We're adding a round robot vacuum cleaner to the web shop, for people in flats who are buying their first one. They have hard floors and a few thin rugs, and they want to switch it on and leave it: no app, no dock. Plan for 50,000 a year. It has to get under a sofa with 90 mm of clearance, measure no more than 310 mm across (soft bits that stick out don't count) and weigh under 1.8 kg. The rating plate will say 14.4 V and 26 W, with an hour's cleaning per charge. I'd like 0.2 m/s or better, or people will think it's stuck. It must sweep right up to the skirting board, and reach at least 25 mm past its own edge towards corners. The bin should hold 0.3 litre and come out without turning the robot over.

It charges overnight from the adapter we already stock: 19 V, 0.6 A, with a 5.5 x 2.1 mm barrel plug. It should notice furniture at a push of under 3 N and must not drive forward off a stair. The power switch has to stop everything that moves.

Everything ships by parcel courier, and our standard carton lets about 60 g through when it's dropped. Returns eat us alive, so if a sweeping part, filter or battery wears out I want to post the customer a new one. They should be able to fit it at the kitchen table with a small cross-head screwdriver.

## Design

## What the brief turns into

The robot weighs about 1.55 kg, or 15.2 N. I allow 5 N on each drive wheel and the rest on a front castor. Set down badly, one wheel or the castor takes all 15 N. In a dropped carton, the 200 g battery pushes with 0.2 × 60 × 9.81 = 118 N.

At 26 W, one hour needs 26 Wh.

## Fitting a bin, a fan and a battery into one disc

| Choice | Taken | Alternative | Why it loses |
|---|---|---|---|
| Pick-up | Open suction mouth, two side brushes | Driven roller | Fan, wheels and side brushes already use 26 W. A 5 W roller would cut the fan from 18 to 13 W, and hair winds round it |
| Bin | Lifts out through the top, between the wheels | Drawer behind the wheels | Adds about 80 mm of duct and takes the fan's place |
| Battery | Four cells, two by two: 69 × 37 × 37 mm | Four side by side: about 74 × 69 mm | Bin and castor leave 45 mm between them |
| Wheel gearing | Worm and one spur pair, 96:1 | Four 3:1 spur stages, 81:1 | Saves up to 3 W, but needs two more gears and two more pins a side |

From front to rear come castor, battery, mouth, bin and fan. The wheels stand at x ±104 mm and the main board lies over the battery.

## From floor to exhaust

Air enters a 72 × 13 mm mouth, rises through a duct and a rubber flap into the bin, then passes the filter and fan. It leaves through rear slots, crossing the fan motor on the way. Walls keep it out of the electronics.

The 55 mm impeller sits directly on the motor. I estimate 950 Pa at 3.6 l/s, still to be tested. That is 3.8 m/s in the mouth (0.0036 / 0.000936): too little for deep pile. Pick-up of crumbs and grit is to be tested; if it's poor, the mouth must be narrower.

The bin's rear wall leans 4°, so it meets the fan's gasket only as it goes home. Two ribs under the lid keep it within 0.2 mm of its seat.

## Sweeping beyond the rim

Each brush has four arms and a 70 mm reach. The hubs stand at x ±71, y 78, so the tips reach x 141 while the body's side is at 137. Towards the corners they reach 32 mm past the bumper.

At 133 rpm and 0.27 m/s, an arm passes every 30 mm of travel. Both brushes sweep inward. The arms are raked 13°, so the floor bends the bristles flat.

## Wheels that follow the floor

Each motor, its gears and its wheel form an arm on a 3 mm pin. A spring pulls with about 3.9 N, 41.5 mm above the pin, and the wheel is 45 mm behind it: 3.9 × 41.5 / 45 = 3.6 N. The wheel carries 5 N, so the arm rests on its upper stop in normal running and can drop 8.4 mm.

- **Wheel:** rug drag of 15% of the weight needs 1.14 N × 31 mm = 0.035 N m a side. The motor gives 2.2 mN m × 96 × 0.42 = 0.09 N m, and 0.23 at its current limit, more than the tyre can grip. With 15 N on one wheel, the outer bush carries 27 N and the 4 mm axle sees about 36 MPa.
- **Brush:** 0.6 mN m × 31.5 × 0.8 = 0.015 N m, or 0.21 N at the tips. Bristle drag must be measured. The shaft runs in a plain nylon bush.
- **Fan:** 3.4 W of air at about 30% efficiency needs 7.8 mN m at 14,000 rpm; the motor is rated for 8. As the 30% is a guess, torque and heat must be measured; if they're too high, the fan must turn slower. It runs in its own bearings, with its can in a rubber ring.

## Feeling furniture, seeing stairs

The bumper slides 4 mm. After 1.5 mm a flag breaks a light barrier, one on each side. The two springs then push with about 1.8 N together. The bumper's lip stands 2.5 mm above the shell, so low furniture meets it first.

Three infrared sensors look down at radius 128 mm, dead ahead and 59° to each side. With the castor swung forward, the front sensor leads its wheel by 13.5 mm: 50 ms at full speed.

## Power and wiring

Four cells of 2.5 Ah give 36 Wh. The worst current is 1.5 A for the fan, 1.1 for the wheels, 0.33 for the brushes and about 0.03 for the electronics: 2.96 A, just under the 3 A fuse. The rocker switch cuts every drive. The charger gives 0.5 A at up to 16.8 V, or 8.4 W of the adapter's 11.4.

Fourteen keyed plugs sit along three edges of the main board. The wheel motors' wires have loops for the arm's swing, and the shell's leads have slack for unplugging. Motors, battery, switch, jack, connectors, light barriers, bristle tufts, bushes, plain pins, clips and screws are bought.

## What each piece is made of

At 50,000 a year the plastics are injection moulded. Walls are mostly 1.6 to 2 mm, with 1° of draft, or 0.6° on deep ribs and bosses.

| Pieces | Material | Process |
|---|---|---|
| Shell, chassis, lid, bumper and strip, switch panel, door, mouth frame, wheel cases, hoods, hubs, motor strap, sensor holders, filter frame, inlet plate, impeller and shroud | ABS | Injection moulding |
| Scroll and brush covers | ABS V0 | Injection moulding |
| Bin and cover | Clear ABS | Injection moulding; one slide for the bin's outlet |
| Sensor windows, indicator lens | PC | Injection moulding |
| Most gears, hinge keeper, castor fork and cap | Acetal | Injection moulding; side pins for the fork |
| Brush cases and pinions, castor wheel | PA6 | Injection moulding |
| Brushes | TPU | Moulded round nylon tufts |
| Tyres, scraper; motor seat | NR; EPDM | Rubber moulding |
| Inlet flap; gaskets and battery pad | NR; foam | Die cutting |
| Filter medium | Felt | Hot-formed pleats |
| Worms | Brass | Turning |
| Axles, castor stem and pin | Steel | Cold heading; the axles' clip grooves are turned |
| Springs | Spring steel | Coiling |
| Boards | FR4 | Etched, parts placed |

## Building it, and posting spares

Castor, mouth frame and floor sensors go on the chassis first. Brush drives, wheel arms, fan, board and switch panel follow from above. The shell, complete with lid and bumper, is plugged in and held by six screws from below. Battery and side brushes go on afterwards.

A brush needs one screw, the scraper two. The battery needs two and a plug. The filter pulls out of the opened bin by a tab.

## Against the brief

| Target | Verdict |
|---|---|
| 310 mm across, 90 mm clearance | Met: 281 mm with the bumper out, 81.5 mm high |
| Under 1.8 kg | Met on the 1.55 kg estimate; to be weighed |
| 14.4 V, 26 W, one hour | Run time to be tested: a new pack gives 36 / 26 = 1.4 h on paper, and 36 Wh × 0.8 / 26 W = 1.1 h even at 80% capacity. Cells of 2 Ah are the same size and somewhat cheaper, but would miss the hour below 90% |
| 0.2 m/s | Met: 0.27 m/s at rated motor speed |
| Skirting; 25 mm past the edge | Corners met: 32 mm. Skirting to be tested: the tips pass the side by only 4 mm, and drag or wear shortens their reach. If they fall short, the tufts must grow |
| 0.3 litre, lifted out from above | Lifting out met, volume met by calculation: the inlet's lip stands 54.3 mm above the bin's floor, and 76 × 88 × 54.3 mm, less 60 cm³ for step and inlet, is 0.30 litre. With the lip 21 mm lower, only about 0.18 would lie below it, and the rest would bury the flap. The flap has 6.6 mm above it and needs 6.1 to open by 50°. The usable fill is to be tested, as 0.3 litre of dust covers nearly all of the filter |
| Stocked adapter, overnight | Met by calculation: 2.5 Ah / 0.5 A = 5 h, plus the final taper |
| Notices under 3 N | Missed for furniture feet under 13.5 mm high, as listed below. Otherwise to be tested: 1.8 N head-on plus friction; knocks near the bumper's ends must be measured too. Above 3 N, the springs must be softer |
| No driving forward off stairs | To be tested, also on dark floors and with bristles passing under the side sensors: seeing the edge and stopping must fit into 13.5 mm, or it must drive slower |
| Switch stops everything | Met: the rocker breaks the pack's line to all five motors |
| No app, no dock | Met: one rocker and a charging plug |
| Home repair | Met: one or two cross-head screws, none for the filter. Posting a loose 36 Wh lithium pack is open: it needs a UN 38.3 test, and the courier must be asked |
| 60 g in the carton | To be tested. The lid's catch lets go at about 3 N. Dropped upside down, lid and bin (about 140 g) push with 0.14 × 60 × 9.81 = 82 N, about half of it at the catch, so a flat card disc, 200 mm across and 5 mm thick, holds the lid shut: it lies inside the bumper's lip, stands 2.5 mm above it and bears on shell and lid alike. Upright, 5 × 60 = 300 N a wheel would put 720 MPa on its axle and bend it, so a tray must carry the belly instead. Disc and tray aren't in the model yet |
| Hard floors, thin rugs | To be tested on both, pick-up included; if the castor sticks at a rug's edge, its wheel must be larger |
| 50,000 a year | Processes suit it; cost not worked out |

Weak spots still open, on which the buyer must be asked:

- The belly is 5 mm off the floor, the mouth frame 3 and the tail skid 2, and the castor wheel is only 13 mm across. Thick rugs and higher door sills will stop it.
- Obstacles under 13.5 mm pass below the bumper unfelt. Furniture feet that low miss the 3 N target: the bumper must reach lower.
- Nothing looks down at the rear, so the controller lets it reverse only over floor it has just crossed: straight back, no faster and for less time than it has just driven forward. If the wheels slipped on the way forward, at a sill for instance, it can still back beyond that floor, and off a stair. Preventing that needs a floor sensor at the rear.
- A full-speed knock uses up the bumper's travel, and the ends of its guide slots take the rest. Their life must be proved before release.
- The worm stops the wheels being turned by hand.
- With no wheel encoders, it cannot map a room.

Please don't release bin, shell and bumper for tooling until a bin has been run full. If the covered filter chokes the fan too early, all three must grow, within the 8.5 mm still free under the sofa (90 − 81.5).

design.py (build123d, millimetres) builds the pieces and their assembly, and ends with product, the parts list, where each made piece names the folder of its shop programs. Its other words: bodies: what moves as one, the first standing still; joins: how the copies of a body hold; joints: a tree, each at 0 in the pose drawn; stops: copies that meet at the end of a range; couples: gears, screws, belts and cables; rolls: how it runs on the floor; springs: their two ends; cables: drawn only; order: each copy with the way it comes from, and how far; show: about six seconds of the product at work; along: threaded on before the wire is fixed; bends: pressed aside as the other moves; limbs: a latch, tab or flap that bends as part of its piece; yearly: how many are made in a year; spec: the ratings, loads, sizes and flows of such a product; drives: what moves each axis. Part 1 of 3:

FILE: design.py
"""Round suction-only robot vacuum, 280 mm. x to its right, y forward, z up; the origin is on the floor under the body's centre."""

import functools
import math

from build123d import *


# Mouldings in general
WALL, THIN, RIB = 2, 1.6, 1.2
DRAFT, FINE = 1, 0.6  # degrees: walls; deep ribs, bosses and wells
PLAY = 0.2  # between mouldings that slide or drop in
TIGHT, GRIP = 0.04, 2.9  # a press fit's interference; the length of a moulded seat without draft
PILOT = {2.2: 1.7, 2.6: 2.0, 2.9: 2.3}  # core pins for thread-forming screws
BOSS = {2.2: 5, 2.6: 5.6, 2.9: 6.4}
SIDES = (1, -1)  # right, left

# Body
BODY_R, BAND_R, BELLY_R, SHOULDER_R = 137, 136.4, 130, 136
BELLY_Z, BAND_Z, SEAM_Z, TOP_Z, EDGE_R = 5, 12, 22.5, 79, 9
FLOOR_Z, CEILING_Z = BELLY_Z + WALL, TOP_Z - WALL
SKID_Y, SKID_R, SKID_START, SKID_Z = -90, 46, -115, 2  # round tail skid, which slopes down from the belly
VENT_X, VENT_W, VENT_R = (36, 47, 58), 4, (123.5, 134)
LABEL = (25, -44, -16)  # recess for the rating plate: half width, rear, front
WELLS, WELL_D, WELL_Z = ((99, 42), (107, -54), (49.5, -107)), 8, 56  # screw wells that join chassis and shell
RIM_RIBS = (-8, -24, -52, -76)  # centre the shell on the chassis
SCREEN_Y, SCREEN_Z = 50, 58  # the walls behind the bumper: the shell's up to this y, then the chassis's
FLOOR_RIBS = (-58, -72, -98)
EXHAUST, EXHAUST_Z = ((47, -48), (66, -67), (66, -125)), 62  # walls from the fan to the vents: the chassis's up to this height, then the shell's
VANE, VANE_Z = ((-41, -65), (-41, -72), (-36, -77), (-16, -77)), 44  # turns the exhaust across the fan's motor
FAN_NOTCH, FAN_NOTCH_Z = (-58, -59), 56  # where the fan's wires cross the exhaust wall

# Lid and indicator
LID_R, LID_FRONT, LID_GAP, HINGE_GAP, RECESS_Z = 81.3, 65.7, 0.7, 1.2, 74.5
NOTCH_Y, NOTCH_R = -64, 26
HINGE_Y, HINGE_Z, HINGE_X, HINGE_PIN, ARM_W, ARM_T = 75, 74.5, 30, 4, 16, 3.2
LID_OPEN, SPOKE_FACE = 98, 1.25  # the lid stops where this face of its arms meets the shell
KEEPER_Y, KEEPER_SCREW, SHELF_Z = 83, 13.8, 70.5  # keeper and small boards hang at this height
CATCH_Y, CATCH_Z, CATCH_W, CATCH_GAP, CATCH_BITE = -72, 64.5, 7, 0.3, 0.8  # the lid's detent, which lets go at 3 N
LENS_Y, LENS = 108, (17, 6)
LAMP_BOARD, LAMP_SCREW_X, SMALL_BOARD_T = (20, -6, 10), 15.5, 1.2

# Bumper, drawn pressed home: it is then concentric with the body
TRAVEL = 4
BUMPER_R, BUMPER_Z, BUMPER_TOP, LIP_R, BUMPER_END, BUMPER_EDGE_R = 140.4, 13.5, 81.5, 118.5, 35, 10
WALL_END, STEP_R, LEDGE_Z = 31.5, 124, 70  # the shell steps back under the bumper
GUIDE_R, GUIDE_ANGLES, GUIDE_ROOM = 128.5, (28, 68, 112, 152), 1.2
STRIP_Z, STRIP_R, STRIP_SOCKET = LEDGE_Z - WALL - 0.5, (121, 133), 0.8  # the strip's top face
TAIL_R, TAIL_Y, TAIL_RIB = 127, -6, 7  # the strip's tails carry the bumper's tilt 140 behind its nose, so a low knock doesn't cock it
RETURN_X, RETURN_Y, RETURN_Z, RETURN_D, RETURN_WIRE, RETURN_L = 55, 80, 72, 8, 0.5, 20  # return springs
BARRIER_AT, BARRIER_BOARD, BARRIER_HOLE = (78, 76), (13, -15, 5), (9, -9)  # light barriers
BARRIER = (13, 6, 10.5, 5, 8)  # ITR9608: length, width, height, gap, depth of the gap
TRIP = 1.5  # the bumper's travel until a flag reaches its beam

# Switch panel
PANEL_ANGLE, PANEL_FRAME, PANEL_PLATE = -42, (20, 27.3), (12.8, 42.6)  # width, top above the seam
PANEL_RIM, PANEL_PROUD, PANEL_DEEP, PANEL_FLANGE = 1.6, 0.4, 4.5, (25, 45, 3.4)
PANEL_FOOT = 8  # the flange stands so deep in a socket of the chassis
ROCKER_UP, JACK_UP, JACK_DEEP = 15, 36.5, 2.2
ROCKER, ROCKER_CUT, ROCKER_RIM, ROCKER_DEEP, ROCKER_TILT = (15, 10.5), (13.5, 8.5), 1.5, 10.5, 11  # miniature rocker and its standard cut-out
JACK, JACK_AXIS, JACK_MOUTH = (9, 11, 14.5), 6.5, 6.4  # DC barrel socket 5.5 x 2.1

# Underside
WHEEL_X, AXLE_Y, WHEEL_R, WHEEL_W, RIM_R = 104, -5, 31, 15, 27
TREADS, TREAD_DEEP, TREAD_GAP = 22, 1.5, 2.6
SLOT = (95, 113, -34.5, 32.5)
BRUSH_AT, BRUSH_WAY, BRUSH_BAY_R, BRUSH_BAY_Z = (71, 78), 60, 29, 13
BRUSH_R, BRUSH_HUB_D, BRUSH_ARMS, BRUSH_RIBS, BRUSH_POSE = 70, 23, 4, 8, 30
BRUSH_ARM, BRUSH_ROOT_Z, BRUSH_RAKE = ((9.8, 3.8), (26, 3.4)), 7.6, 13  # radius and diameter at root and end; raked so, the free bristles end 7 below the floor
TUFT_R, TUFT_T, TUFT_W = 19, 1.3, (2, 8)
CASTOR_Y, CASTOR_BAY, CASTOR_R, CASTOR_W, TRAIL = 109, (25.4, 20.6), 6.5, 8, 5.5
STEM_D, STEM_Z, STEM_HEAD, STEM_TIP, FORK_D, FORK_Z = 3, (14.5, 35), (5.4, 1), (1, 0.8), 23.4, 14
END_PLAY, CAP, CAP_SCREW_X = 0.6, (24, 10), 8  # the stem's tip carries the load on a cap, so its head and the fork's shoulder run clear
CAP_Z = STEM_Z[1] + STEM_HEAD[1] + STEM_TIP[1]
CASTOR_PIN, CASTOR_PIN_HEAD, CASTOR_PIN_HOLE = (2, 14), (3.6, 0.8), 1.94
MOUTH, DUCT_Z, DUCT = (36, 37, 50), 24, (32, 39, 48)  # half width, rear, front
FRAME_Y, FRAME_X, FRAME_SCREW, FRAME_PEG = (24, 34), 46, (55, 35), (15, 29)
SCRAPER_X, SCRAPER_T = 42, 1
BAY, BAY_Z, PACK = (35.6, 55.5, 94.3), 45.4, (69, 37)  # the pack holds four 18650 cells, two by two
PACK_Y, PAD, PACK_LEAD_X = (BAY[1] + BAY[2]) / 2, (30, 24, 2), 27  # foam pad in the bay's roof; the lead leaves the pack's top
LINK, LINK_X, LINK_Z = (10, 7.5, 16, 10), 43.6, 19  # JST SM connector in the pack's lead: width, height, socket, plug; it lies beside the bay
DOOR, DOOR_SCREW, DOOR_EAR = (37.3, 55.2, 95), (21, 101), 5.5
TONGUE_X, TONGUE = 29, (8, 2.7, 1.8)  # the door's rear edge hooks over the chassis: width, reach, thickness
CUP_D, CUP_H = 7.4, 3.4  # sunk seats for the screw heads underneath
SENSOR_R, SENSOR_ANGLES, SENSOR_WINDOW, SENSOR_Z = 128, (31, 90, 149), (18, 5), 15
SENSOR_BOARD, SENSOR_BOARD_Z, SENSOR_EYE_X, SENSOR_SCREW_X = (19, 4.2), 24, 4.5, 15

# Wheel drive: u forward from the axle, v up, w outward from the case's split. All
SPLIT_X, CASE_W = 78, 10.75
WORM_M, WORM_D, WORM_TEETH, WORM_L, WORM_HUB = 0.6, 8, 32, 16, (6, 4)
SPUR_M, PINION_TEETH, FINAL_TEETH = 0.7, 12, 36
SHIFT, BACKLASH = 0.3, 0.1  # of the module; pinions are shifted out, wheels in
LAY_U, WORM_V, WORM_LEAD = SPUR_M * (PINION_TEETH + FINAL_TEETH) / 2, (WORM_M * WORM_TEETH + WORM_D) / 2, math.pi * WORM_M
CASE_R, CASE_TOP, MOTOR_U, WORM_OFF = 15.5, 20.5, LAY_U + 12.5, 2.3
PIVOT, PIVOT_D, PIVOT_L, DROP = (45, -11), 3, 28, 10.5  # the wheel drops 8.4, enough for any sill that passes under the bumper
CASE_SCREWS, HOOK, HORN, FLANGE_T = ((-18, -3), (49, 30), (52, -2.8)), (33, 30.5), 2.7, 2.4
BUSH = (4, 8, 4)
AXLE_W, COLLAR_W, COLLAR_D, HEX_AF, TAIL_D = (-8.9, 35.4), (7.8, 8.9), 6, 3.4, 3
CLIP = (2.3, 6, 0.6)  # DIN 6799: groove, outside, thickness
FINAL_W, LAY_W, LAY_PIN, LAY_PIN_W = (-4.9, 2.8), (-4, -2, 2, 8.9), (3, 22), -9
HOOD_X, HOOD_Y, HOOD_Z, HOOD_EARS = (64, 92, 116), (-40, 35, 47), (54, 65), ((59.5, 24), (120.5, 0), (78, -44.5))
HOOD_OPEN_Y, ANCHOR_Y, ANCHOR_NECK = 13, -28, (3.7, 0.8)
DROP_SPRING_X, DROP_SPRING_D, DROP_SPRING_WIRE, LOOP_L = SPLIT_X - FLANGE_T / 2, 5, 0.5, 4.6  # each loop is 4 wide inside, and bears so far beyond the coil
PIVOT_Y, PIVOT_Z, HOOK_Z = AXLE_Y + PIVOT[0], WHEEL_R + PIVOT[1], WHEEL_R + HOOK[1]
DROP_SPRING_Y, ANCHOR_Z = (ANCHOR_Y - ANCHOR_NECK[0] / 2 + LOOP_L, AXLE_Y + HOOK[0] + 0.4 - LOOP_L), HOOK_Z + ANCHOR_NECK[1] / 2

# Brush drive: origin on the output shaft, on the roof of the brush bay. All
BRUSH_M, BRUSH_PINION, BRUSH_WHEEL, BRUSH_OUTPUT = 0.5, 12, 36, 42
STAGE, LAST_STAGE = BRUSH_M * (BRUSH_PINION + BRUSH_WHEEL) / 2, BRUSH_M * (BRUSH_PINION + BRUSH_OUTPUT) / 2
IDLER_U = math.sqrt(LAST_STAGE**2 - (STAGE / 2) ** 2)
UPPER_IDLER, LOWER_IDLER = (IDLER_U, STAGE / 2, 8.3), (IDLER_U, -STAGE / 2, 5)
BRUSH_MOTOR_U = IDLER_U - STAGE * math.cos(math.radians(30))
IDLER_H, OUTPUT_Z, PINION_Z, IDLER_PIN = (3.5, 6), (-8, -3, 4.9, 7.4), (11.9, 15.5), (2, 14)
OUTPUT_D, SQUARE, BRUSH_BUSH_D, BRUSH_CASE_H, BRUSH_EAR = 6.9, 4.6, 10, 16.4, (-1, 18)
BRUSH_DRIVE_Z = BRUSH_BAY_Z + WALL

BIN, BIN_TOP, BIN_T, BIN_FLANGE, BIN_STEP = (46, -44, 51), 68, 1.8, 1.8, (32.5, 26.2, 4)  # the step's face, its underside and its lead-in
SLANT, SKATE_X = 4, (37, 24)  # the rear wall leans, so bin and filter meet their gaskets only as they go home; upright ribs at the rear and the front guide it
CHIMNEY, CHIMNEY_Z, FLAP_HINGE_Y, FLAP_T, FLAP_OPEN = (33, 39, 48.6), 61.3, 45.7, 0.3, 50  # 0.3 litre fits below the inlet's lip, and the flap opens under the cover
FILTER, FILTER_BOX, FILTER_DEEP, FILTER_T, GRID_Z, OUTLET_D = (42.8, 0, 58), (39, 1, 57), 12, 1.4, 2.4, 30  # flange and box: half width, bottom, top
FILTER_GASKET, RUNNER_X, RUNNER_L, FILTER_TAB = (2.2, 2), 41.6, 50, (24, 6)  # gasket: width, thickness
PLEATS, PLEAT_PITCH, PLEAT_DEEP, PLEAT_END, FELT_T = 16, 4.4, 8, 2.1, 0.5  # 135 cm2 of felt: the air passes it at 0.27 m/s
SQUEEZE = 0.3  # of a gasket's thickness
COVER_Z, LATCH_Z, LATCH_W, LATCH_BARB, BEAD, FINGER_LEDGE = 70, 57, 5, 1.1, (1, 0.6), 3
SHAFT, SHAFT_Z, SCOOP, SCOOP_Z = (50.2, -46.6, 53.6), 48, (66, 15), 57  # the shell's opening for the bin
GUARD_X, GUARD_Z, RAMP_X = 45.7, 47.5, 16

# Fan: origin on the motor's face, z toward the bin. All
FAN_Y, FAN_Z, SCROLL_H, SCROLL_SEAT, PLATE_T, PLATE_X, CHANNEL_Z = -64.2, 38.3, 15.7, 2.5, 1.8, 45, 34.3
VOLUTE = (28.7, 29, 29.4, 30, 30.7, 31.6, 33.6, 37.5)  # radii, every 45 degrees from the tongue
SCROLL_EARS = ((30, 22.9), (-25.4, 23.4), (-24.2, -23))
IMPELLER_D, IMPELLER_Z, EYE_D, BLADES = 55, (2.6, 5.2, 6.6, 13.5), 24, 7
FAN_GASKET = (32, 40, 3)
SEAT_Y, SEAT_D, SEAT_L, STRAP_X, STRAP_Z = -85, 33, 12, 23, 24

# Main board
BOARD, BOARD_Z, BOARD_T, BOARD_SCREWS = (46, 57, 107), 52.5, 1.6, ((26, 61), (31, 88.5))
SERIES = {"PH": (2, 3.9, 7.6, 4.8, 6.25), "XH": (2.5, 4.9, 11.5, 6.1, 9.2)}  # JST side entry: pitch, width beyond the pins, depth, height, pins behind the mouth
RIGHT, FRONT, LEFT, PLUG_PROUD = 90, 180, 270, 2
SOCKETS = {"switch": ("XH2", RIGHT, 62.5), "jack": ("PH2", RIGHT, 70.5), "right wheel": ("PH2", RIGHT, 78), "battery": ("XH3", RIGHT, 87.5), "right brush": ("PH2", RIGHT, 97),
           "right barrier": ("PH3", FRONT, 25), "right floor": ("PH3", FRONT, 15), "lamp": ("PH3", FRONT, 5), "front floor": ("PH3", FRONT, -5), "left floor": ("PH3", FRONT, -15),
           "left barrier": ("PH3", FRONT, -25), "left brush": ("PH2", LEFT, 97), "left wheel": ("PH2", LEFT, 78), "fan": ("XH2", LEFT, 62.5)}  # kind, edge, place along it
LAMP_LEAD, BARRIER_LEAD, SENSOR_LEAD, WIRE_PITCH = (0, 7.5), (0, -12), (-13.5, 0), 3.6  # where the small boards' leads are soldered in
GUIDE_YS, GUIDE_X, GUIDE_Z = (-5, -35), (51.2, 59.8), (22, 30)  # forks that hold the wires beside the bin's well

# Motors: can, across flats, length, end cap, terminals, shaft, its length, boss, its height, screw pitch, thread
MOTOR_280 = (24.2, 18.3, 30.8, 6, 3.5, 2, 10, 8, 2, 0, 0)
MOTOR_300 = (24.4, 0, 12.3, 2.5, 2.5, 2, 8, 6, 1.2, 17, 2)
MOTOR_385 = (27.7, 0, 37.8, 5.5, 5, 2.3, 12, 10, 2, 16, 2.5)


# Sketches

def rect(x0, x1, y0, y1, r=0):
    with BuildSketch() as sketch:
        with Locations(((x0 + x1) / 2, (y0 + y1) / 2)):
            RectangleRounded(abs(x1 - x0), abs(y1 - y0), r) if r else Rectangle(abs(x1 - x0), abs(y1 - y0))
    return sketch.face()


def centred(size, grow=0.0, r=0):
    """A rectangle that is symmetric about y, from (half width, rear, front)."""
    return rect(-size[0] - grow, size[0] + grow, size[1] - grow, size[2] + grow, r + grow if r else 0)


def disc(d, at=(0, 0)):
    with BuildSketch() as sketch:
        with Locations(tuple(at[:2])):
            Circle(d / 2)
    return sketch.face()


def polygon(*points):
    """A third number rounds that corner."""
    corners = [p[:2] for p in points]
    area = sum(a[0] * b[1] - a[1] * b[0] for a, b in zip(corners, corners[1:] + corners[:1]))
    with BuildSketch() as sketch:
        Polygon(*(corners if area > 0 else corners[::-1]), align=None)
        for x, y, r in (p for p in points if len(p) > 2):
            fillet(sketch.vertices().sort_by_distance((x, y, 0))[0], r)
    return sketch.face()


def hull(*circles, grow=0.0):
    """The outline stretched round circles (x, y, r), given anticlockwise."""
    on = lambda c, a: (c[0] + (c[2] + grow) * math.cos(a), c[1] + (c[2] + grow) * math.sin(a))
    pairs = list(zip(circles, circles[1:] + circles[:1]))
    normals = [math.atan2(b[1] - a[1], b[0] - a[0]) - math.acos((a[2] - b[2]) / math.dist(a[:2], b[:2])) for a, b in pairs]
    with BuildSketch() as sketch:
        with BuildLine():
            for (a, b), before, after in zip(pairs, normals[-1:] + normals, normals):
                ThreePointArc(on(a, before), on(a, before + (after - before) % math.tau / 2), on(a, after))
                Line(on(a, after), on(b, after))
        make_face()
    return upward(sketch.face())


def oblong(length, width):
    return hull(((width - length) / 2, 0, width / 2), ((length - width) / 2, 0, width / 2))


def band(points, t):
    """A strip of this thickness along a line with corners."""
    ways = [(Vector(b) - Vector(a)).normalized() for a, b in zip(points, points[1:])]
    sides = [(a + b).cross(Vector(0, 0, t / 2)) / (1 + a.dot(b)) for a, b in zip(ways[:1] + ways, ways + ways[-1:])]
    return polygon(*[(x + s * side.X, y + s * side.Y) for s in SIDES for (x, y), side in list(zip(points, sides))[::s]])


def upward(face):
    return face if face.normal_at().Z > 0 else -face


def polar(r, degrees):
    return (r * math.cos(math.radians(degrees)), r * math.sin(math.radians(degrees)))


def lean(height):
    """How far the fine draft leans over this height."""
    return height * math.tan(math.radians(FINE))


def bin_rear(z):
    """The outside of the bin's leaning wall."""
    return BIN[1] + (BIN_TOP - z) * math.tan(math.radians(SLANT))


def pair(*places):
    """Each place, on the right and on the left."""
    return [(s * x, y) for x, y in places for s in SIDES]


def teeth(module, count, shift=0.0):
    """An involute gear of 20 degrees, with a tooth on +x."""
    pitch, angle = module * count / 2, math.radians(20)
    base, tip, root = pitch * math.cos(angle), pitch + module * (1 + shift), pitch - module * (1.25 - shift)
    involute = lambda a: math.tan(a) - a
    half = lambda r: math.degrees((math.pi / 2 + 2 * shift * math.tan(angle) - BACKLASH) / count + involute(angle) - involute(math.acos(min(base / r, 1))))
    low = max(base, root + module / 4)
    edges, flank = [], (low, (2 * low + tip) / 3, tip)
    for at in (k * 360 / count for k in range(count)):
        rise, fall = [polar(r, at - half(r)) for r in flank], [polar(r, at + half(r)) for r in flank[::-1]]
        foot = half(root) + 4 / count
        edges += [Edge.make_line(polar(root, at - foot), rise[0]), Edge.make_three_point_arc(*rise), Edge.make_line(rise[2], fall[0]), Edge.make_three_point_arc(*fall),
                  Edge.make_line(fall[2], polar(root, at + foot)), Edge.make_line(polar(root, at + foot), polar(root, at + 360 / count - foot))]
    return upward(Face(Wire(edges)))


# Features: prism, spun, across and rod give a body; pad, pocket, posts and holes work on the part being built

def prism(outline, z0, z1, draft=DRAFT):
    """The outline at z0, extruded to z1 and narrowing by the draft."""
    with BuildPart() as body:
        if draft:
            narrow = outline.outer_wire().offset_2d(-abs(z1 - z0) * math.tan(math.radians(draft)), kind=Kind.INTERSECTION)
            loft([Pos(0, 0, z0) * outline, Pos(0, 0, z1) * Face(narrow)], ruled=True)
        else:
            extrude(Pos(0, 0, z0) * outline, z1 - z0, dir=(0, 0, 1))
    return body.solid()


def spun(*points):
    """A profile of (radius, z), revolved about z."""
    with BuildPart() as body:
        revolve(Plane.XZ * polygon(*points), Axis.Z)
    return body.solid()


def across(outline, x0, x1):
    """An outline in (y, z), extruded along x."""
    return Plane.YZ * prism(outline, min(x0, x1), max(x0, x1), 0)


def lengthwise(outline, y0, y1):
    """An outline in (x, z), extruded along y."""
    return Plane.XZ * prism(outline, -max(y0, y1), -min(y0, y1), 0)


def rod(at, d, z0, z1, draft=FINE):
    """Diameter d at z0, narrowing toward z1."""
    end = d / 2 - abs(z1 - z0) * math.tan(math.radians(draft))
    return Pos(at[0], at[1]) * spun((0, z0), (d / 2, z0), (end, z1), (0, z1))


def pad(outlines, z0, z1, draft=DRAFT, mode=Mode.ADD):
    add([prism(o, z0, z1, draft) for o in (outlines if isinstance(outlines, list) else [outlines])], mode=mode)


def pocket(outlines, z0, z1, draft=DRAFT):
    pad(outlines, z0, z1, draft, Mode.SUBTRACT)


def posts(places, d, z0, z1, draft=FINE):
    add([rod(at, d, z0, z1, draft) for at in places])


def holes(places, d, z0, z1, draft=0, lead=0.0):
    """Holes from z0 toward z1, with a lead-in chamfer at z0."""
    way, end = math.copysign(1, z1 - z0), d / 2 - abs(z1 - z0) * math.tan(math.radians(draft))
    mouth = [(d / 2 + lead, z0), (d / 2, z0 + way * lead)] if lead else [(d / 2, z0)]
    add([Pos(at[0], at[1]) * spun((0, z0), *mouth, (end, z1), (0, z1)) for at in places], mode=Mode.SUBTRACT)


def pilots(places, screw, z0, z1):
    holes(places, PILOT[screw] + 0.1, z0, z1, FINE, lead=0.3)


def seats(places, d, z0, z1):
    """For a pin or bush that enters at z0: a wider mouth, a chamfer, then a parallel grip."""
    way, r = math.copysign(1, z1 - z0), d / 2
    grip = z1 - way * (GRIP - 0.2)
    add([Pos(at[0], at[1]) * spun((0, z0), (r + 0.35, z0), (r + 0.2, grip - way * 0.2), (r, grip), (r, z1), (0, z1)) for at in places], mode=Mode.SUBTRACT)


def mirrored(part):
    """The left-hand twin of a piece that is built about z."""
    with BuildPart() as twin:
        add(part.mirror(Plane.XY))
    return twin.part


O = [(0, 0)]


# Where the units sit

def on_arm(side):
    return Plane((side * SPLIT_X, AXLE_Y, WHEEL_R), x_dir=(0, 1, 0), z_dir=(1, 0, 0)).location


def outward(side):
    return Rot(0 if side > 0 else 180, 0, 0)


def on_wheel_motor(side):
    return on_arm(side) * Plane((MOTOR_U, WORM_V, 0), x_dir=(0, 1, 0), z_dir=(-1, 0, 0)).location


def on_brush(side):
    return Pos(side * BRUSH_AT[0], BRUSH_AT[1]) * Rot(0, 0, 90 - side * (90 - BRUSH_WAY))


def on_brush_drive(side):
    return on_brush(side) * Pos(0, 0, BRUSH_DRIVE_Z)


def on_sensor(angle):
    """x along the rim, toward the screw."""
    return Pos(*polar(SENSOR_R, angle)) * Rot(0, 0, angle + (90 if angle > 90 else -90))


def on_socket(name):
    """The mouth is at the board's edge and faces -y; the pins count along +x."""
    _, edge, along = SOCKETS[name]
    at = (along, BOARD[2]) if edge == FRONT else (BOARD[0] if edge == RIGHT else -BOARD[0], along)
    return Pos(*at, BOARD_Z + BOARD_T) * Rot(0, 0, edge)


def sockets(kind):
    return [on_socket(name) for name in SOCKETS if SOCKETS[name][0] == kind]


def pin_x(kind, pin):
    return (pin - (int(kind[2]) + 1) / 2) * SERIES[kind[:2]][0]


def spot(place, *point):
    return tuple((place * Pos(*point)).position)


ON_FAN = Plane((0, FAN_Y, FAN_Z), x_dir=(-1, 0, 0), z_dir=(0, 1, 0)).location
ON_GASKET = Pos(0, 0, bin_rear(FAN_Z) - FAN_Y - (1 - SQUEEZE) * FAN_GASKET[2]) * Rot(-SLANT, 0, 0)  # on the fan; the seat leans as the bin does
ON_PANEL = Plane((*polar(BODY_R, PANEL_ANGLE), SEAM_Z), x_dir=(*polar(1, PANEL_ANGLE + 90), 0), z_dir=(*polar(1, PANEL_ANGLE), 0)).location
AT_PANEL = Rot(0, 0, PANEL_ANGLE) * Pos(BODY_R, 0)  # in plan: x outward from the wall
ON_ROCKER = ON_PANEL * Pos(0, ROCKER_UP, -PANEL_DEEP) * Rot(0, 0, 90)
ON_JACK = ON_PANEL * Pos(0, JACK_UP, -JACK_DEEP)
FILTER_Y = bin_rear(FLOOR_Z + BIN_T) + BIN_T + (1 - SQUEEZE) * FILTER_GASKET[1]
ON_FILTER = Plane((0, FILTER_Y, FLOOR_Z + BIN_T), x_dir=(-1, 0, 0), z_dir=(0, *polar(1, SLANT))).location
ON_LINK = Pos(LINK_X, PACK_Y + (LINK[2] - LINK[3]) / 2, LINK_Z)
UP = Rot(180, 0, 0)  # a screw that is driven from below
BRUSH_EARS = [(BRUSH_EAR[0], s * BRUSH_EAR[1]) for s in SIDES]
BRUSH_EAR_PLACES = [spot(on_brush(s), *ear)[:2] for s in SIDES for ear in BRUSH_EARS]
SENSOR_SCREWS = [spot(on_sensor(a), SENSOR_SCREW_X, 0)[:2] for a in SENSOR_ANGLES]
GUIDES = [polar(GUIDE_R, a) for a in GUIDE_ANGLES]
CAP_SCREWS = pair((CAP_SCREW_X, CASTOR_Y))
KEEPER_SCREWS = pair(*[(HINGE_X + k * KEEPER_SCREW, HINGE_Y) for k in SIDES])
BARRIER_SCREWS = [(s * BARRIER_AT[0] + BARRIER_HOLE[0], BARRIER_AT[1] + BARRIER_HOLE[1]) for s in SIDES]
BARRIER_PEGS = [(x - 2 * BARRIER_HOLE[0], y) for x, y in BARRIER_SCREWS]


# Chassis

def door_outline(grow=0.0):
    with BuildSketch() as sketch:
        add(centred(DOOR, grow, 1))
        for x, y in pair(DOOR_SCREW):
            add(hull((x, DOOR[2] - 8, DOOR_EAR), (x, y, DOOR_EAR), grow=grow))
    return sketch.face()


def hood_outline(side, grow=0.0):
    (x0, x1, x2), (y0, y1, y2) = HOOD_X, HOOD_Y
    corners = (x0 - grow, y0 - grow), (x2 + grow, y0 - grow), (x2 + grow, y1 + grow), (x1 + grow, y1 + grow), (x1 + grow, y2 + grow), (x0 - grow, y2 + grow)
    return polygon(*[(side * x, y) for x, y in corners])


def battery_bay(t=0.0):
    return prism(centred(BAY, t, 2), BELLY_Z, BAY_Z + t, FINE)


def bay_windows():
    """The lead's way out through the roof, the hatch to its connector, and the slots over the ledges of the door's tongues."""
    top, (wide, reach, _) = BAY_Z + 5, TONGUE
    half = wide / 2 + 0.3 + lean(top - FLOOR_Z)
    return [prism(rect(PACK_LEAD_X - 5, BAY[0] + 1, PACK_Y - 7, PACK_Y + 7), top, BAY_Z - 1), prism(rect(BAY[0] - 1.4, BAY[0] + 2.6, PACK_Y - 16, PACK_Y + 16), top, LINK_Z + 2),
            *[prism(rect(x - half, x + half, DOOR[1] - reach - 0.3 - lean(top - FLOOR_Z), BAY[1] + 1.2), top, FLOOR_Z, FINE) for x in (TONGUE_X, -TONGUE_X)]]


def exhaust_walls(t, first=EXHAUST[:1]):
    return [band([(s * x, y) for x, y in (*first, *EXHAUST[1:])], t) for s in SIDES]


@functools.cache
def chassis_form(t):
    """All that lies above the chassis's underside, when this is moved in by t."""
    upper = [(BODY_R - t, 80)] if t else [(BODY_R - WALL - PLAY, SEAM_Z), (BODY_R - WALL - 1.2, 70)]
    with BuildPart() as form:
        add(spun((0, BELLY_Z + t), (BELLY_R - 0.4 * t, BELLY_Z + t), (BAND_R - t, BAND_Z + 0.4 * t), (BODY_R - t, SEAM_Z), *upper, (0, upper[-1][1])))
        slope = polygon((SKID_START + 7, BELLY_Z + 1 + t), (SKID_START - 28, SKID_Z - 1 + t), (SKID_START - 28, SEAM_Z), (SKID_START + 7, SEAM_Z))
        add(rod((0, SKID_Y), 2 * (SKID_R - t), BAND_Z + 2, 0, 2) & across(slope, -SKID_R, SKID_R))  # tail skid
        bay = hull((0, 0, BRUSH_BAY_R), (60, 0, BRUSH_BAY_R), grow=1.4 * t + 1)
        pocket([on_brush(s) * bay for s in SIDES], BELLY_Z - 1, BRUSH_BAY_Z + t, 45)  # brush bays, open to the rim
        add(battery_bay(t), mode=Mode.SUBTRACT)
        pocket(door_outline(PLAY + t), BELLY_Z, FLOOR_Z + t, 0)
        pocket(centred(MOUTH, t, 3), BELLY_Z, DUCT_Z - WALL + t)  # suction duct
        holes([(0, CASTOR_Y)], CASTOR_BAY[0] + 2 * t, BELLY_Z, CASTOR_BAY[1] + t, FINE)
        holes(pair(*WELLS), WELL_D + 2 * t, BELLY_Z, WELL_Z + t, FINE)
        holes(pair(DOOR_SCREW), CUP_D + 2 * PLAY + 2 * t, BELLY_Z, BELLY_Z + CUP_H + t)
        holes(pair(FRAME_SCREW), CUP_D + 2 * PLAY + 2 * t, BELLY_Z, BELLY_Z - WALL + CUP_H + t)
        long, wide = SENSOR_WINDOW
        pocket([on_sensor(a) * centred((long / 2, -wide / 2, wide / 2), t, 1) for a in SENSOR_ANGLES], BELLY_Z - 1, SENSOR_Z - WALL + t, FINE)
    return form.part


def chassis_fittings():
    """Walls, ribs and bosses inside the chassis."""
    z0, plate = FLOOR_Z - 1, FAN_Y + SCROLL_H
    with BuildPart() as fittings:
        pad([rect(-x, x, y - 0.7, y + 0.7) for y in FLOOR_RIBS for x in [math.sqrt(BELLY_R**2 - y * y) - 25]], z0, FLOOR_Z + 5)  # ribs that stiffen the floor
        pocket(polygon(*EXHAUST[:2], (EXHAUST[1][0], SEAT_Y), (-EXHAUST[1][0], SEAT_Y), *[(-x, y) for x, y in EXHAUST[1::-1]]), z0, FLOOR_Z + 5, 0)  # room for the scroll and its air
        pad(exhaust_walls(2.4, ((PLATE_X - 0.5, plate - 1.8), (EXHAUST[0][0] + EXHAUST[0][1] - plate + 1.8, plate - 1.8))), z0, EXHAUST_Z, FINE)
        pocket(Pos(*FAN_NOTCH) * Rot(0, 0, 45) * rect(-1.7, 1.7, -3, 3), EXHAUST_Z, FAN_NOTCH_Z)
        pad(band(VANE, WALL), z0, VANE_Z, FINE)
        pad([hood_outline(s, 0.15) for s in SIDES], z0, PIVOT_Z, FINE)  # kerbs for the wheel hoods
        pocket([hood_outline(s, -THIN) for s in SIDES], PIVOT_Z, z0, FINE)
        pocket([rect(s * (HOOD_X[0] + THIN), s * (HOOD_X[1] - THIN), PIVOT_Y, HOOD_Y[2] + 2) for s in SIDES], PIVOT_Z, z0, FINE)
        for x, way in ((HOOD_X[0], -1), (HOOD_X[1], 1)):  # end stops that trap the pivot pins
            pad([rect(s * (x - way), s * (x + way * 2), PIVOT_Y - 3, PIVOT_Y + 3) for s in SIDES], z0, PIVOT_Z, FINE)
            pad([rect(s * (x + way * PLAY), s * (x + way * 1.8), PIVOT_Y - 2.8, PIVOT_Y + 2.8) for s in SIDES], PIVOT_Z, PIVOT_Z + PIVOT_D / 2, 0)
        posts(pair(*HOOD_EARS), BOSS[2.6], z0, PIVOT_Z)
        pad([rect(s * GUARD_X, s * (GUARD_X + WALL), plate - 2.2, BIN[2] - 2) for s in SIDES], z0, GUARD_Z, FINE)  # sides of the bin's well
        pad([rect(s * (GUARD_X + 1), s * (GUIDE_X[1] + 2.4), y - 0.9, y + 0.9) for s in SIDES for y in GUIDE_YS], z0, GUIDE_Z[1], FINE)  # forks for the wires
        pocket([rect(s * GUIDE_X[0], s * GUIDE_X[1], y - 2, y + 2) for s in SIDES for y in GUIDE_YS], *GUIDE_Z[::-1])
        for y in (plate - PLAY - THIN, plate + PLATE_T + PLAY):  # channels for the fan's inlet plate
            pad([rect(s * (PLATE_X - 3), s * (GUARD_X + 1), y, y + THIN) for s in SIDES], z0, CHANNEL_Z, FINE)
        foot, roof = BIN[2] - lean(BIN_TOP - DUCT_Z + 1) + 0.05, BAY_Z + WALL  # ramps that drive the bin against the fan's gasket
        ramp = across(polygon((foot, DUCT_Z - 1), (foot, z0), (BAY[1] - 1, z0), (BAY[1] - 1, roof), (BAY[1] - THIN, roof), (foot + lean(roof - DUCT_Z - 4), roof - 5)), -BAY[0], BAY[0])
        add([ramp & prism(rect(s * RAMP_X - 1.1, s * RAMP_X + 1.1, 0, BAY[2]), z0, roof, FINE) for s in SIDES])
        pad(rect(-MOUTH[0], MOUTH[0], MOUTH[2], BAY[1]), z0, FLOOR_Z + WALL, 0)  # floor between duct and bay
        fence = LINK_X + LINK[0] / 2 + 0.3  # two ribs on which the pack's connector lies
        cradle = polygon((BAY[0], z0), (fence + WALL, z0), (fence + THIN, LINK_Z + 5), (fence + 0.2, LINK_Z + 5), (fence, LINK_Z), (BAY[0], LINK_Z))
        add([lengthwise(cradle, y - 2, y + 2) & prism(rect(0, BODY_R, y - 0.8, y + 0.8), z0, LINK_Z + 5, FINE) for y in (PACK_Y - 10, PACK_Y + 1.5)])
        pad([rect(-13, 13, y - THIN / 2, y + THIN / 2) for y in (SEAT_Y - 3, SEAT_Y + 3)], z0, FAN_Z - 8, FINE)  # saddle for the fan motor
        add(lengthwise(disc(SEAT_D - 0.4, (0, FAN_Z)), SEAT_Y - 5, SEAT_Y + 5), mode=Mode.SUBTRACT)
        posts(pair((STRAP_X, SEAT_Y)), BOSS[2.6], z0, STRAP_Z)
        posts(BRUSH_EAR_PLACES, BOSS[2.6], z0, BRUSH_DRIVE_Z + BRUSH_CASE_H - WALL)
        posts(SENSOR_SCREWS, BOSS[2.2], z0, SENSOR_BOARD_Z - THIN)
        posts(pair(DOOR_SCREW, FRAME_SCREW), BOSS[2.2], z0, 16)
        posts(pair(*BOARD_SCREWS), BOSS[2.2], BAY_Z, BOARD_Z)
        posts([(0, CASTOR_Y)], STEM_D + 4, CASTOR_BAY[1], STEM_Z[1] - END_PLAY)
        posts(CAP_SCREWS, BOSS[2.2], CASTOR_BAY[1], CAP_Z)
        pad([Rot(0, 0, a) * rect(BODY_R - 6, BODY_R, -0.8, 0.8) for rib in RIM_RIBS for a in (rib, 180 - rib)], z0, SEAM_Z + 3, FINE)
        half, front = PANEL_FLANGE[0] / 2 + PLAY, PLAY - PANEL_FLANGE[2]  # socket for the switch panel's foot
        pad(AT_PANEL * rect(front - 1.8 - THIN, 0, -half - 1.8, half + 1.8), z0, SEAM_Z, FINE)
        pocket([AT_PANEL * rect(front - 1.8, front, -half, half), AT_PANEL * rect(front - 1, 1, 3 - half, half - 3)], SEAM_Z, z0, FINE)
    return fittings.part


def vent(x):
    near, far = (-math.sqrt((r + s * VENT_W / 2) ** 2 - x * x) for r, s in zip(VENT_R, SIDES))
    return hull((x, far, VENT_W / 2), (x, near, VENT_W / 2))


def make_chassis():
    long, wide = SENSOR_WINDOW
    with BuildPart() as chassis:
        add(chassis_form(0))
        add(chassis_form(WALL) - chassis_fittings(), mode=Mode.SUBTRACT)
        screen = spun((BODY_R - WALL, SEAM_Z), (BODY_R, SEAM_Z), (BODY_R - 0.4, SCREEN_Z), (BODY_R - WALL + 0.4, SCREEN_Z))
        add(screen & prism(rect(-150, 150, SCREEN_Y + 3, 150), SEAM_Z, SCREEN_Z))  # dust wall behind the bumper
        pocket([rect(s * SLOT[0], s * SLOT[1], *SLOT[2:], 1) for s in SIDES], BELLY_Z, FLOOR_Z + 1, 0)
        pocket([vent(s * x) for x in VENT_X for s in SIDES], SKID_Z, BAND_Z + 2, 0)
        pocket(polygon((LABEL[0], LABEL[1]), (LABEL[0], LABEL[2]), (-LABEL[0], LABEL[2], 6), (-LABEL[0], LABEL[1])), BELLY_Z, BELLY_Z + 0.3, 0)
        pocket(centred(DUCT, r=2), DUCT_Z - WALL - 1, DUCT_Z + 1, 0)
        pocket([on_sensor(a) * centred((long / 2, -wide / 2, wide / 2), -0.2, 1) for a in SENSOR_ANGLES], SENSOR_Z - WALL - 1, SENSOR_Z + 1, 0)
        for window in bay_windows():
            add(window, mode=Mode.SUBTRACT)
        holes(pair(BRUSH_AT), BRUSH_BUSH_D + PLAY, BRUSH_DRIVE_Z, BRUSH_BAY_Z, lead=0.4)
        holes([(0, CASTOR_Y)], STEM_D + PLAY, STEM_Z[1] - END_PLAY, CASTOR_BAY[1], lead=0.3)  # greased
        holes(pair(*WELLS), 3.2, WELL_Z, WELL_Z + WALL)
        holes(pair(FRAME_PEG), 2.2, BELLY_Z, FLOOR_Z)
        add([across(disc(PIVOT_D + PLAY, (PIVOT_Y, PIVOT_Z)), s * (HOOD_X[0] - PLAY), s * (HOOD_X[1] + PLAY)) for s in SIDES], mode=Mode.SUBTRACT)
        pilots(pair(*HOOD_EARS), 2.6, PIVOT_Z, FLOOR_Z)
        pilots(pair((STRAP_X, SEAT_Y)), 2.6, STRAP_Z, FLOOR_Z)
        pilots(BRUSH_EAR_PLACES, 2.6, BRUSH_DRIVE_Z + BRUSH_CASE_H - WALL, BRUSH_DRIVE_Z)
        pilots(SENSOR_SCREWS, 2.2, SENSOR_BOARD_Z - THIN, SENSOR_Z - 3)
        pilots(pair(*BOARD_SCREWS), 2.2, BOARD_Z, BAY_Z + 1.4)
        pilots(CAP_SCREWS, 2.2, CAP_Z, CAP_Z - 8)
        pilots(pair(DOOR_SCREW), 2.2, BELLY_Z + CUP_H, 14.6)
        pilots(pair(FRAME_SCREW), 2.2, BELLY_Z - WALL + CUP_H, 14.6)
    return chassis.part


def screw_cups(places, z):
    """Sunk seats for pan heads, in a plate whose underside is at z."""
    posts(places, CUP_D, z, z + CUP_H, 0)
    holes(places, 4.8, z, z + WALL)
    holes(places, 2.4, z, z + CUP_H)


def make_battery_door():
    wide, reach, t = TONGUE
    tip, top = DOOR[1] - reach, FLOOR_Z + t
    tongue = polygon((tip, FLOOR_Z), (DOOR[1] + 3, FLOOR_Z), (DOOR[1] + 2.4, top), (tip + 0.8, top), (tip, top - 0.8))
    with BuildPart() as door:
        pad(door_outline(), FLOOR_Z, BELLY_Z, 0)
        screw_cups(pair(DOOR_SCREW), BELLY_Z)
        pad([rect(-BAY[0] + 4, BAY[0] - 4, y, y + RIB) for y in (BAY[1] + 0.4, BAY[2] - 0.4 - RIB)], FLOOR_Z, FLOOR_Z + 2)  # ribs that enter the bay
        add([across(tongue, x - wide / 2, x + wide / 2) for x in (TONGUE_X, -TONGUE_X)])
    return door.part


def make_mouth_frame():
    r, z = (FRAME_Y[1] - FRAME_Y[0]) / 2, BELLY_Z - WALL
    with BuildPart() as frame:
        pad(rect(-FRAME_X, FRAME_X, *FRAME_Y), z, BELLY_Z, 0)
        pad([hull((s * FRAME_X, FRAME_Y[0] + r, r), (s * FRAME_SCREW[0], FRAME_SCREW[1], r)) for s in SIDES], z, BELLY_Z, 0)  # wings that gather the dirt
        chamfer(frame.faces().sort_by(Axis.Z)[0].edges(), 0.8)  # rides over a sill's edge
        pocket(rect(-SCRAPER_X - PLAY, SCRAPER_X + PLAY, FRAME_Y[0] + 1.8, FRAME_Y[1] + 1), BELLY_Z, BELLY_Z - 0.85 * SCRAPER_T, 0)
        screw_cups(pair(FRAME_SCREW), z)
        posts(pair(FRAME_PEG), 2, z, FLOOR_Z - 0.3)
        holes(pair(FRAME_PEG), 1.6, z, z + 0.4)
    return frame.part


def make_scraper():
    y0, y1, z = FRAME_Y[0] + 2, FRAME_Y[1] + 0.1, BELLY_Z - SCRAPER_T
    with BuildPart() as scraper:
        add(across(polygon((y0, z), (y1, z), (y1 + 1.6, 0.3), (y1 + 1.6 + SCRAPER_T, 0.3), (y1 + 0.8, BELLY_Z), (y0, BELLY_Z)), -SCRAPER_X, SCRAPER_X))
        holes(pair(FRAME_PEG), 2, z, BELLY_Z)
    return scraper.part


# Shell

def lid_outline(grow=0.0, front=0.0):
    with BuildSketch() as sketch:
        Circle(LID_R + grow)
        add(rect(-100, 100, LID_FRONT + front, 100), mode=Mode.SUBTRACT)
        fillet(sketch.vertices().group_by(Axis.Y)[-1], max(2 + grow, 1))
    return sketch.face()


def shell_drum(t=0.0):
    return spun((0, SEAM_Z), (BODY_R - t, SEAM_Z), (SHOULDER_R - t, TOP_Z - t, EDGE_R - t), (0, TOP_Z - t))


def open_front():
    """Ahead of the side wall and under the ledge."""
    z = LEDGE_Z - WALL
    return across(polygon((WALL_END - 0.8, SEAM_Z), (200, SEAM_Z), (200, z), (WALL_END, z)), -200, 200) - rod((0, 0), 2 * (BODY_R - 3.2), 0, TOP_Z, 0)


def bin_shaft(t=0.0):
    return prism(centred(SHAFT, t, 3), RECESS_Z, SHAFT_Z, FINE)


@functools.cache
def shell_form(t):
    """The shell as a solid, with its outside moved in by t."""
    with BuildPart() as form:
        add(shell_drum(t))
        ring = spun((STEP_R + 0.2 - t, LEDGE_Z - t), (150, LEDGE_Z - t), (150, TOP_Z), (STEP_R - t, TOP_Z))
        ahead = across(polygon((WALL_END - t, LEDGE_Z - t), (150, LEDGE_Z - t), (150, TOP_Z), (WALL_END - 0.2 - t, TOP_Z)), -150, 150)
        add(ring & ahead, mode=Mode.SUBTRACT)  # the ledge under the bumper
        pocket(lid_outline(LID_GAP + t, HINGE_GAP + t), TOP_Z, RECESS_Z - t)
        holes([(0, NOTCH_Y)], 2 * (NOTCH_R + t), TOP_Z, RECESS_Z - t, 12)  # finger notch
        add(bin_shaft(t), mode=Mode.SUBTRACT)
        pocket(centred((SHAFT[0] + FINGER_LEDGE, 3 - SCOOP[1], SCOOP[1] - 3), t, 1), RECESS_Z, SHAFT_Z, FINE)  # clears the ledges of the bin's cover
        pocket(centred((SCOOP[0], -SCOOP[1], SCOOP[1]), t, 11), RECESS_Z, SCOOP_Z - t, 2)  # room for the fingers beside the bin
    return form.part


def shell_fittings():
    """Bosses and ribs under the top."""
    z0, seat = CEILING_Z + 1, RETURN_D / 2 + 0.3
    with BuildPart() as fittings:
        posts(pair(*WELLS), BOSS[2.9], z0, WELL_Z + WALL)
        posts(pair((LAMP_SCREW_X, LENS_Y)) + KEEPER_SCREWS + BARRIER_SCREWS, BOSS[2.2], z0, SHELF_Z)
        posts(BARRIER_PEGS, 3.6, z0, SHELF_Z)
        posts(BARRIER_PEGS, 2, SHELF_Z, SHELF_Z - 2)
        pad(hinge_cheeks(), z0, HINGE_Z + (HINGE_PIN + PLAY) / 2, 0)
        pad(rect(-CATCH_W, CATCH_W, CATCH_Y - 4, CATCH_Y + 1), RECESS_Z - 1, CATCH_Z, 4)  # the lip for the lid's detent
        rim = lambda r, y: (math.sqrt(r * r - y * y), y)
        screen = [rim(BODY_R, WALL_END - 3.2), rim(BODY_R, WALL_END - 1), rim(BODY_R - 4.5, WALL_END - 1), rim(BODY_R - 4.5, SCREEN_Y), rim(BODY_R - 6.7, SCREEN_Y), rim(BODY_R - 6.7, WALL_END - 3.2)]
        pad([polygon(*[(s * x, y) for x, y in screen]) for s in SIDES], LEDGE_Z - 1, SEAM_Z + 0.5, FINE)  # the side wall steps in behind the bumper's ends
        lips = RETURN_Y + RETURN_L + 0.4
        for x in (RETURN_X, -RETURN_X):  # cages that keep the bumper's springs compressed until the strip's seats enter between their lips
            pad(rect(x - seat - RIB, x + seat + RIB, RETURN_Y - THIN, lips + THIN), z0, LEDGE_Z - WALL, FINE)
            pocket([rect(x - seat, x + seat, RETURN_Y, lips), rect(x - 2.8, x + 2.8, lips - 1, lips + 3)], LEDGE_Z - WALL, z0, FINE)
        pad([rect(x - 0.65, x + 0.65, TAIL_Y - 2, TAIL_Y + TRAVEL + 7) for s in SIDES for x in [s * (STRIP_R[0] + TAIL_R) / 2]], z0, LEDGE_Z - WALL, FINE)  # tracks for the strip's tails
        pad(exhaust_walls(1.35), z0, EXHAUST_Z + PLAY, FINE)
        back, front = -JACK_DEEP - JACK[2] - 0.1, -PANEL_FLANGE[2] - 1.5
        pad(AT_PANEL * rect(back - THIN, front, -8.6, 8.6), z0, SEAM_Z + JACK_UP - 4, FINE)  # backs the switch panel and the jack
        pocket(AT_PANEL * rect(back, front + 1, -7.1, 7.1), SEAM_Z + JACK_UP - 4, z0, FINE)
    return fittings.part


def hinge_cheeks(front=HINGE_Y + HINGE_PIN):
    return [rect(s * HINGE_X + k * (ARM_W / 2 + PLAY), s * HINGE_X + k * (ARM_W / 2 + 2.6), HINGE_Y - HINGE_PIN, front) for s in SIDES for k in SIDES]


def panel_slot():
    """The side wall's notch for the switch panel, open to the seam."""
    (frame, h1), (plate, h2) = PANEL_FRAME, PANEL_PLATE
    right = [(frame / 2 + 0.4, 0), (frame / 2 + 0.1, h1 + 0.15), (plate / 2 + 0.3, h1 + 0.15), (plate / 2 + 0.1, h2 + 0.15)]
    return ON_PANEL * prism(polygon(*right, *[(-x, y) for x, y in right[::-1]]), -4, 1, 0)


def fan_notch():
    """The fan's inlet plate is the rear wall of the bin's shaft."""
    return prism(rect(-PLATE_X - 0.8, PLATE_X + 0.8, SHAFT[1] - 4, SHAFT[1] + 4), SHAFT_Z - 1, RECESS_Z - WALL)


def lid_slots():
    """Open from above, and open from below: a funnel for the lid's detent, and the slots through which its arms are threaded."""
    half, edge, top = ARM_W / 2 + 3.2, LID_FRONT + HINGE_GAP, RECESS_Z + 1
    funnel = across(polygon((CATCH_Y - 2.4, top), (CATCH_Y - CATCH_GAP, CATCH_Z), (CATCH_Y + 3, CATCH_Z), (CATCH_Y + 3.2, top)), -CATCH_W, CATCH_W)
    funnel &= prism(rect(-CATCH_W / 2 - 1.2, CATCH_W / 2 + 1.2, -LID_R, 0), top, CATCH_Z, FINE)
    return ([funnel, *[prism(rect(s * HINGE_X - half, s * HINGE_X + half, SHAFT[2] - 2, edge), top, 64) for s in SIDES]],
            [prism(rect(s * HINGE_X - half, s * HINGE_X + half, edge - 1, edge + 3), 64, CEILING_Z) for s in SIDES])


def make_shell():
    with BuildPart() as shell:
        add(shell_form(0))
        chamfer(shell.faces().sort_by(Axis.Z)[-1].inner_wires()[0].edges(), 0.6)  # the lid's seam
        add(shell_form(WALL) - shell_fittings(), mode=Mode.SUBTRACT)
        add([open_front(), panel_slot(), fan_notch()], mode=Mode.SUBTRACT)
        for slots in lid_slots():
            add(slots, mode=Mode.SUBTRACT)
        pocket(Pos(0, LENS_Y) * oblong(LENS[0] + PLAY, LENS[1] + PLAY), TOP_Z, CEILING_Z, 0)
        # Greased guide slots, whose ends stop the bumper. Only the outer flanks of the two at the nose guide it: a side knock then swings its end rearward
        r, home, out = BOSS[2.2] / 2 + PLAY, PLAY, TRAVEL - PLAY
        flanks = ((-GUIDE_ROOM, GUIDE_ROOM), (-GUIDE_ROOM, PLAY / 2), (-PLAY / 2, GUIDE_ROOM), (-GUIDE_ROOM, GUIDE_ROOM))
        pocket([Pos(*at) * hull((a, home, r), (b, home, r), (b, out, r), (a, out, r)) for at, (a, b) in zip(GUIDES, flanks)], LEDGE_Z, LEDGE_Z - WALL, 0)
        pilots(pair(*WELLS), 2.9, WELL_Z + WALL, CEILING_Z)
        pilots(pair((LAMP_SCREW_X, LENS_Y)) + KEEPER_SCREWS + BARRIER_SCREWS, 2.2, SHELF_Z, CEILING_Z)
    return shell.part


def arm_slab(x):
    return prism(rect(x - ARM_W / 2, x + ARM_W / 2, LID_FRONT - 10, HINGE_Y + 10), CEILING_Z, HINGE_Z - 15, FINE)


def catch_slab():
    return prism(rect(-CATCH_W / 2, CATCH_W / 2, -LID_R, 0), CEILING_Z, CATCH_Z - 5, FINE)

def make_lid():
    inner, face, back = HINGE_Y - LID_FRONT, HINGE_Y - SPOKE_FACE, HINGE_Y - SPOKE_FACE + ARM_T
    with BuildPart() as lid:
        pad(lid_outline(), CEILING_Z, TOP_Z, 0)
        fillet(lid.faces().sort_by(Axis.Z)[-1].edges(), 0.7)
        rim = prism(lid_outline(-4, -5), CEILING_Z, RECESS_Z, 0) - prism(lid_outline(-5.4, -6.4), CEILING_Z, RECESS_Z, 0)
        add(rim - prism(rect(-CATCH_W, CATCH_W, -LID_R, 0), CEILING_Z, RECESS_Z, 0))  # the rib on which it rests
        pad([rect(s * RAMP_X - RIB / 2, s * RAMP_X + RIB / 2, BIN[2] - 16, BIN[2] - 4) for s in SIDES], CEILING_Z, COVER_Z + BIN_T + PLAY)  # keep the bin on its gasket
        tip, barb = CATCH_Z - 3.6, CATCH_GAP + CATCH_BITE  # the detent's tongue, with a ramp each way
        tongue = polygon((CATCH_Y, CEILING_Z), (CATCH_Y, CATCH_Z + CATCH_GAP - 0.1), (CATCH_Y - barb, CATCH_Z - CATCH_BITE - 0.1), (CATCH_Y + 0.1, tip), (CATCH_Y + RIB - 0.1, tip), (CATCH_Y + RIB + 0.1, CEILING_Z))
        add(across(tongue, -CATCH_W, CATCH_W) & catch_slab())
        with BuildSketch(mode=Mode.PRIVATE) as arm:  # hooked hinge arms
            with Locations((HINGE_Y, HINGE_Z)):
                Circle(inner + ARM_T)
                Circle(inner, mode=Mode.SUBTRACT)
            add(rect(0, HINGE_Y, 0, HINGE_Z), mode=Mode.INTERSECT)
            low = HINGE_Z - inner - ARM_T
            add([rect(LID_FRONT - ARM_T, LID_FRONT, HINGE_Z, CEILING_Z), polygon((face, HINGE_Z), (face - 0.15, low + 1), (HINGE_Y, low), (back - 0.15, low), (back, HINGE_Z))])
            add(disc(ARM_T, ((face + back) / 2, HINGE_Z)))
        gusset = across(polygon((LID_FRONT - 30, CEILING_Z), (SHAFT[2] + 1, RECESS_Z + 0.2), (LID_FRONT - 1, HINGE_Z - 5), (LID_FRONT - 1, CEILING_Z)), -LID_R, LID_R)
        for x in (HINGE_X, -HINGE_X):
            add(across(arm.face(), x - ARM_W, x + ARM_W) & arm_slab(x))
            add([gusset & prism(rect(at - 0.7, at + 0.7, 0, HINGE_Y), CEILING_Z, HINGE_Z - 6, FINE) for k in (-1, 0, 1) for at in [x + k * (ARM_W / 2 - 1.5)]])
            add(across(disc(HINGE_PIN, (HINGE_Y, HINGE_Z)), x - ARM_W / 2 - 2.6, x + ARM_W / 2 + 2.6) - arm_slab(x))
    return lid.part


def make_hinge_keeper():
    half, r = ARM_W / 2, (HINGE_PIN + PLAY) / 2
    with BuildPart() as keeper:
        pad(centred((HINGE_X + KEEPER_SCREW + 3.5, HINGE_Y - HINGE_PIN - 0.4, KEEPER_Y), r=0.5), SHELF_Z, SHELF_Z - WALL, 0)
        pocket([rect(s * HINGE_X - half - PLAY, s * HINGE_X + half + PLAY, HINGE_Y - 7, HINGE_Y + 3, 1) for s in SIDES], SHELF_Z, SHELF_Z - WALL, 0)
        pad(hinge_cheeks(KEEPER_Y - 1), SHELF_Z, HINGE_Z + r, FINE)
        pad(centred((HINGE_X + KEEPER_SCREW, KEEPER_Y - 0.6 - THIN, KEEPER_Y - 0.6)), SHELF_Z, HINGE_Z + 1, FINE)  # stiffens it against a lid that is pushed past its stop
        add(across(hull((HINGE_Y, HINGE_Z, r), (HINGE_Y, TOP_Z, r)), -HINGE_X - ARM_W, HINGE_X + ARM_W), mode=Mode.SUBTRACT)  # seats for the lid's pins
        holes(KEEPER_SCREWS, 2.4, SHELF_Z, SHELF_Z - WALL)
    return keeper.part


def make_indicator_lens():
    with BuildPart() as lens:
        pad(oblong(LENS[0] + 3, LENS[1] + 3), SHELF_Z, CEILING_Z)  # skirt that stands on the board
        pad(oblong(*LENS), CEILING_Z, TOP_Z + 0.2)
        fillet(lens.faces().sort_by(Axis.Z)[-1].edges(), 0.6)
        pocket(oblong(LENS[0] - 1, LENS[1] - 1), SHELF_Z, CEILING_Z - 0.4)
    return lens.part


def make_switch_panel():
    """z points out of the wall, y up from the seam."""
    (frame, h1), (plate, h2), (flange, h3, behind) = PANEL_FRAME, PANEL_PLATE, PANEL_FLANGE
    back, jack = -PANEL_DEEP - THIN, (JACK[0] / 2 - TIGHT / 2, JACK_UP - JACK_AXIS, JACK_UP - JACK_AXIS + JACK[1])
    with BuildPart() as panel:
        edge = [(flange / 2 - 1, -PANEL_FOOT), (flange / 2, 2 - PANEL_FOOT), (flange / 2, h3)]
        pad(polygon(*edge, *[(-x, y) for x, y in edge[::-1]]), -behind, -behind - 1.4, 0)  # flange behind the wall, with its foot
        pad(rect(-frame / 2, frame / 2, 0, h1), -behind, PANEL_PROUD, FINE)
        pad(rect(-frame / 2, frame / 2, 0, h1), -behind, back, 0)
        pad(rect(-plate / 2, plate / 2, h1 - 1, h2), -behind, -0.8, 0)
        pocket(rect(PANEL_RIM - frame / 2, frame / 2 - PANEL_RIM, RIB, h1 - PANEL_RIM), PANEL_PROUD, -PANEL_DEEP, 3)
        pocket(centred((ROCKER_CUT[1] / 2, ROCKER_UP - ROCKER_CUT[0] / 2, ROCKER_UP + ROCKER_CUT[0] / 2)), -PANEL_DEEP, back, 0)
        pad(centred(jack, 1.4), -behind, -JACK_DEEP - GRIP, 0)  # collar that grips the jack
        pocket(centred(jack), -JACK_DEEP - GRIP, -JACK_DEEP, 0)
        holes([(0, JACK_UP)], JACK_MOUTH, -0.8, -JACK_DEEP, lead=0.3)
    return panel.part


# Bumper

def bumper_form(t=0.0):
    return spun((0, BUMPER_Z), (BUMPER_R - t, BUMPER_Z), (BUMPER_R - 1.1 - t, BUMPER_TOP - t, BUMPER_EDGE_R - t), (0, BUMPER_TOP - t))


def behind_bumper():
    return across(polygon((-200, BUMPER_Z - 1), (BUMPER_END + 0.8, BUMPER_Z - 1), (BUMPER_END, BUMPER_TOP + 1), (-200, BUMPER_TOP + 1)), -200, 200)


def make_bumper():
    with BuildPart() as fittings:  # guide bosses, and ribs that ride on the shell's ledge
        posts(GUIDES, BOSS[2.2] + 0.3, BUMPER_TOP, STRIP_Z - STRIP_SOCKET)
        pad([Rot(0, 0, a) * rect(GUIDE_R, BUMPER_R, -0.7, 0.7) for a in (*GUIDE_ANGLES, 90)], BUMPER_TOP, LEDGE_Z + 0.1, FINE)
    with BuildPart() as bumper:
        add(bumper_form())
        holes(O, 2 * LIP_R, BUMPER_TOP, BUMPER_TOP - WALL, lead=0.6)
        add(bumper_form(WALL) - fittings.part, mode=Mode.SUBTRACT)
        add(behind_bumper(), mode=Mode.SUBTRACT)
        pilots(GUIDES, 2.2, STRIP_Z - STRIP_SOCKET, BUMPER_TOP - WALL - 0.4)
    return bumper.part
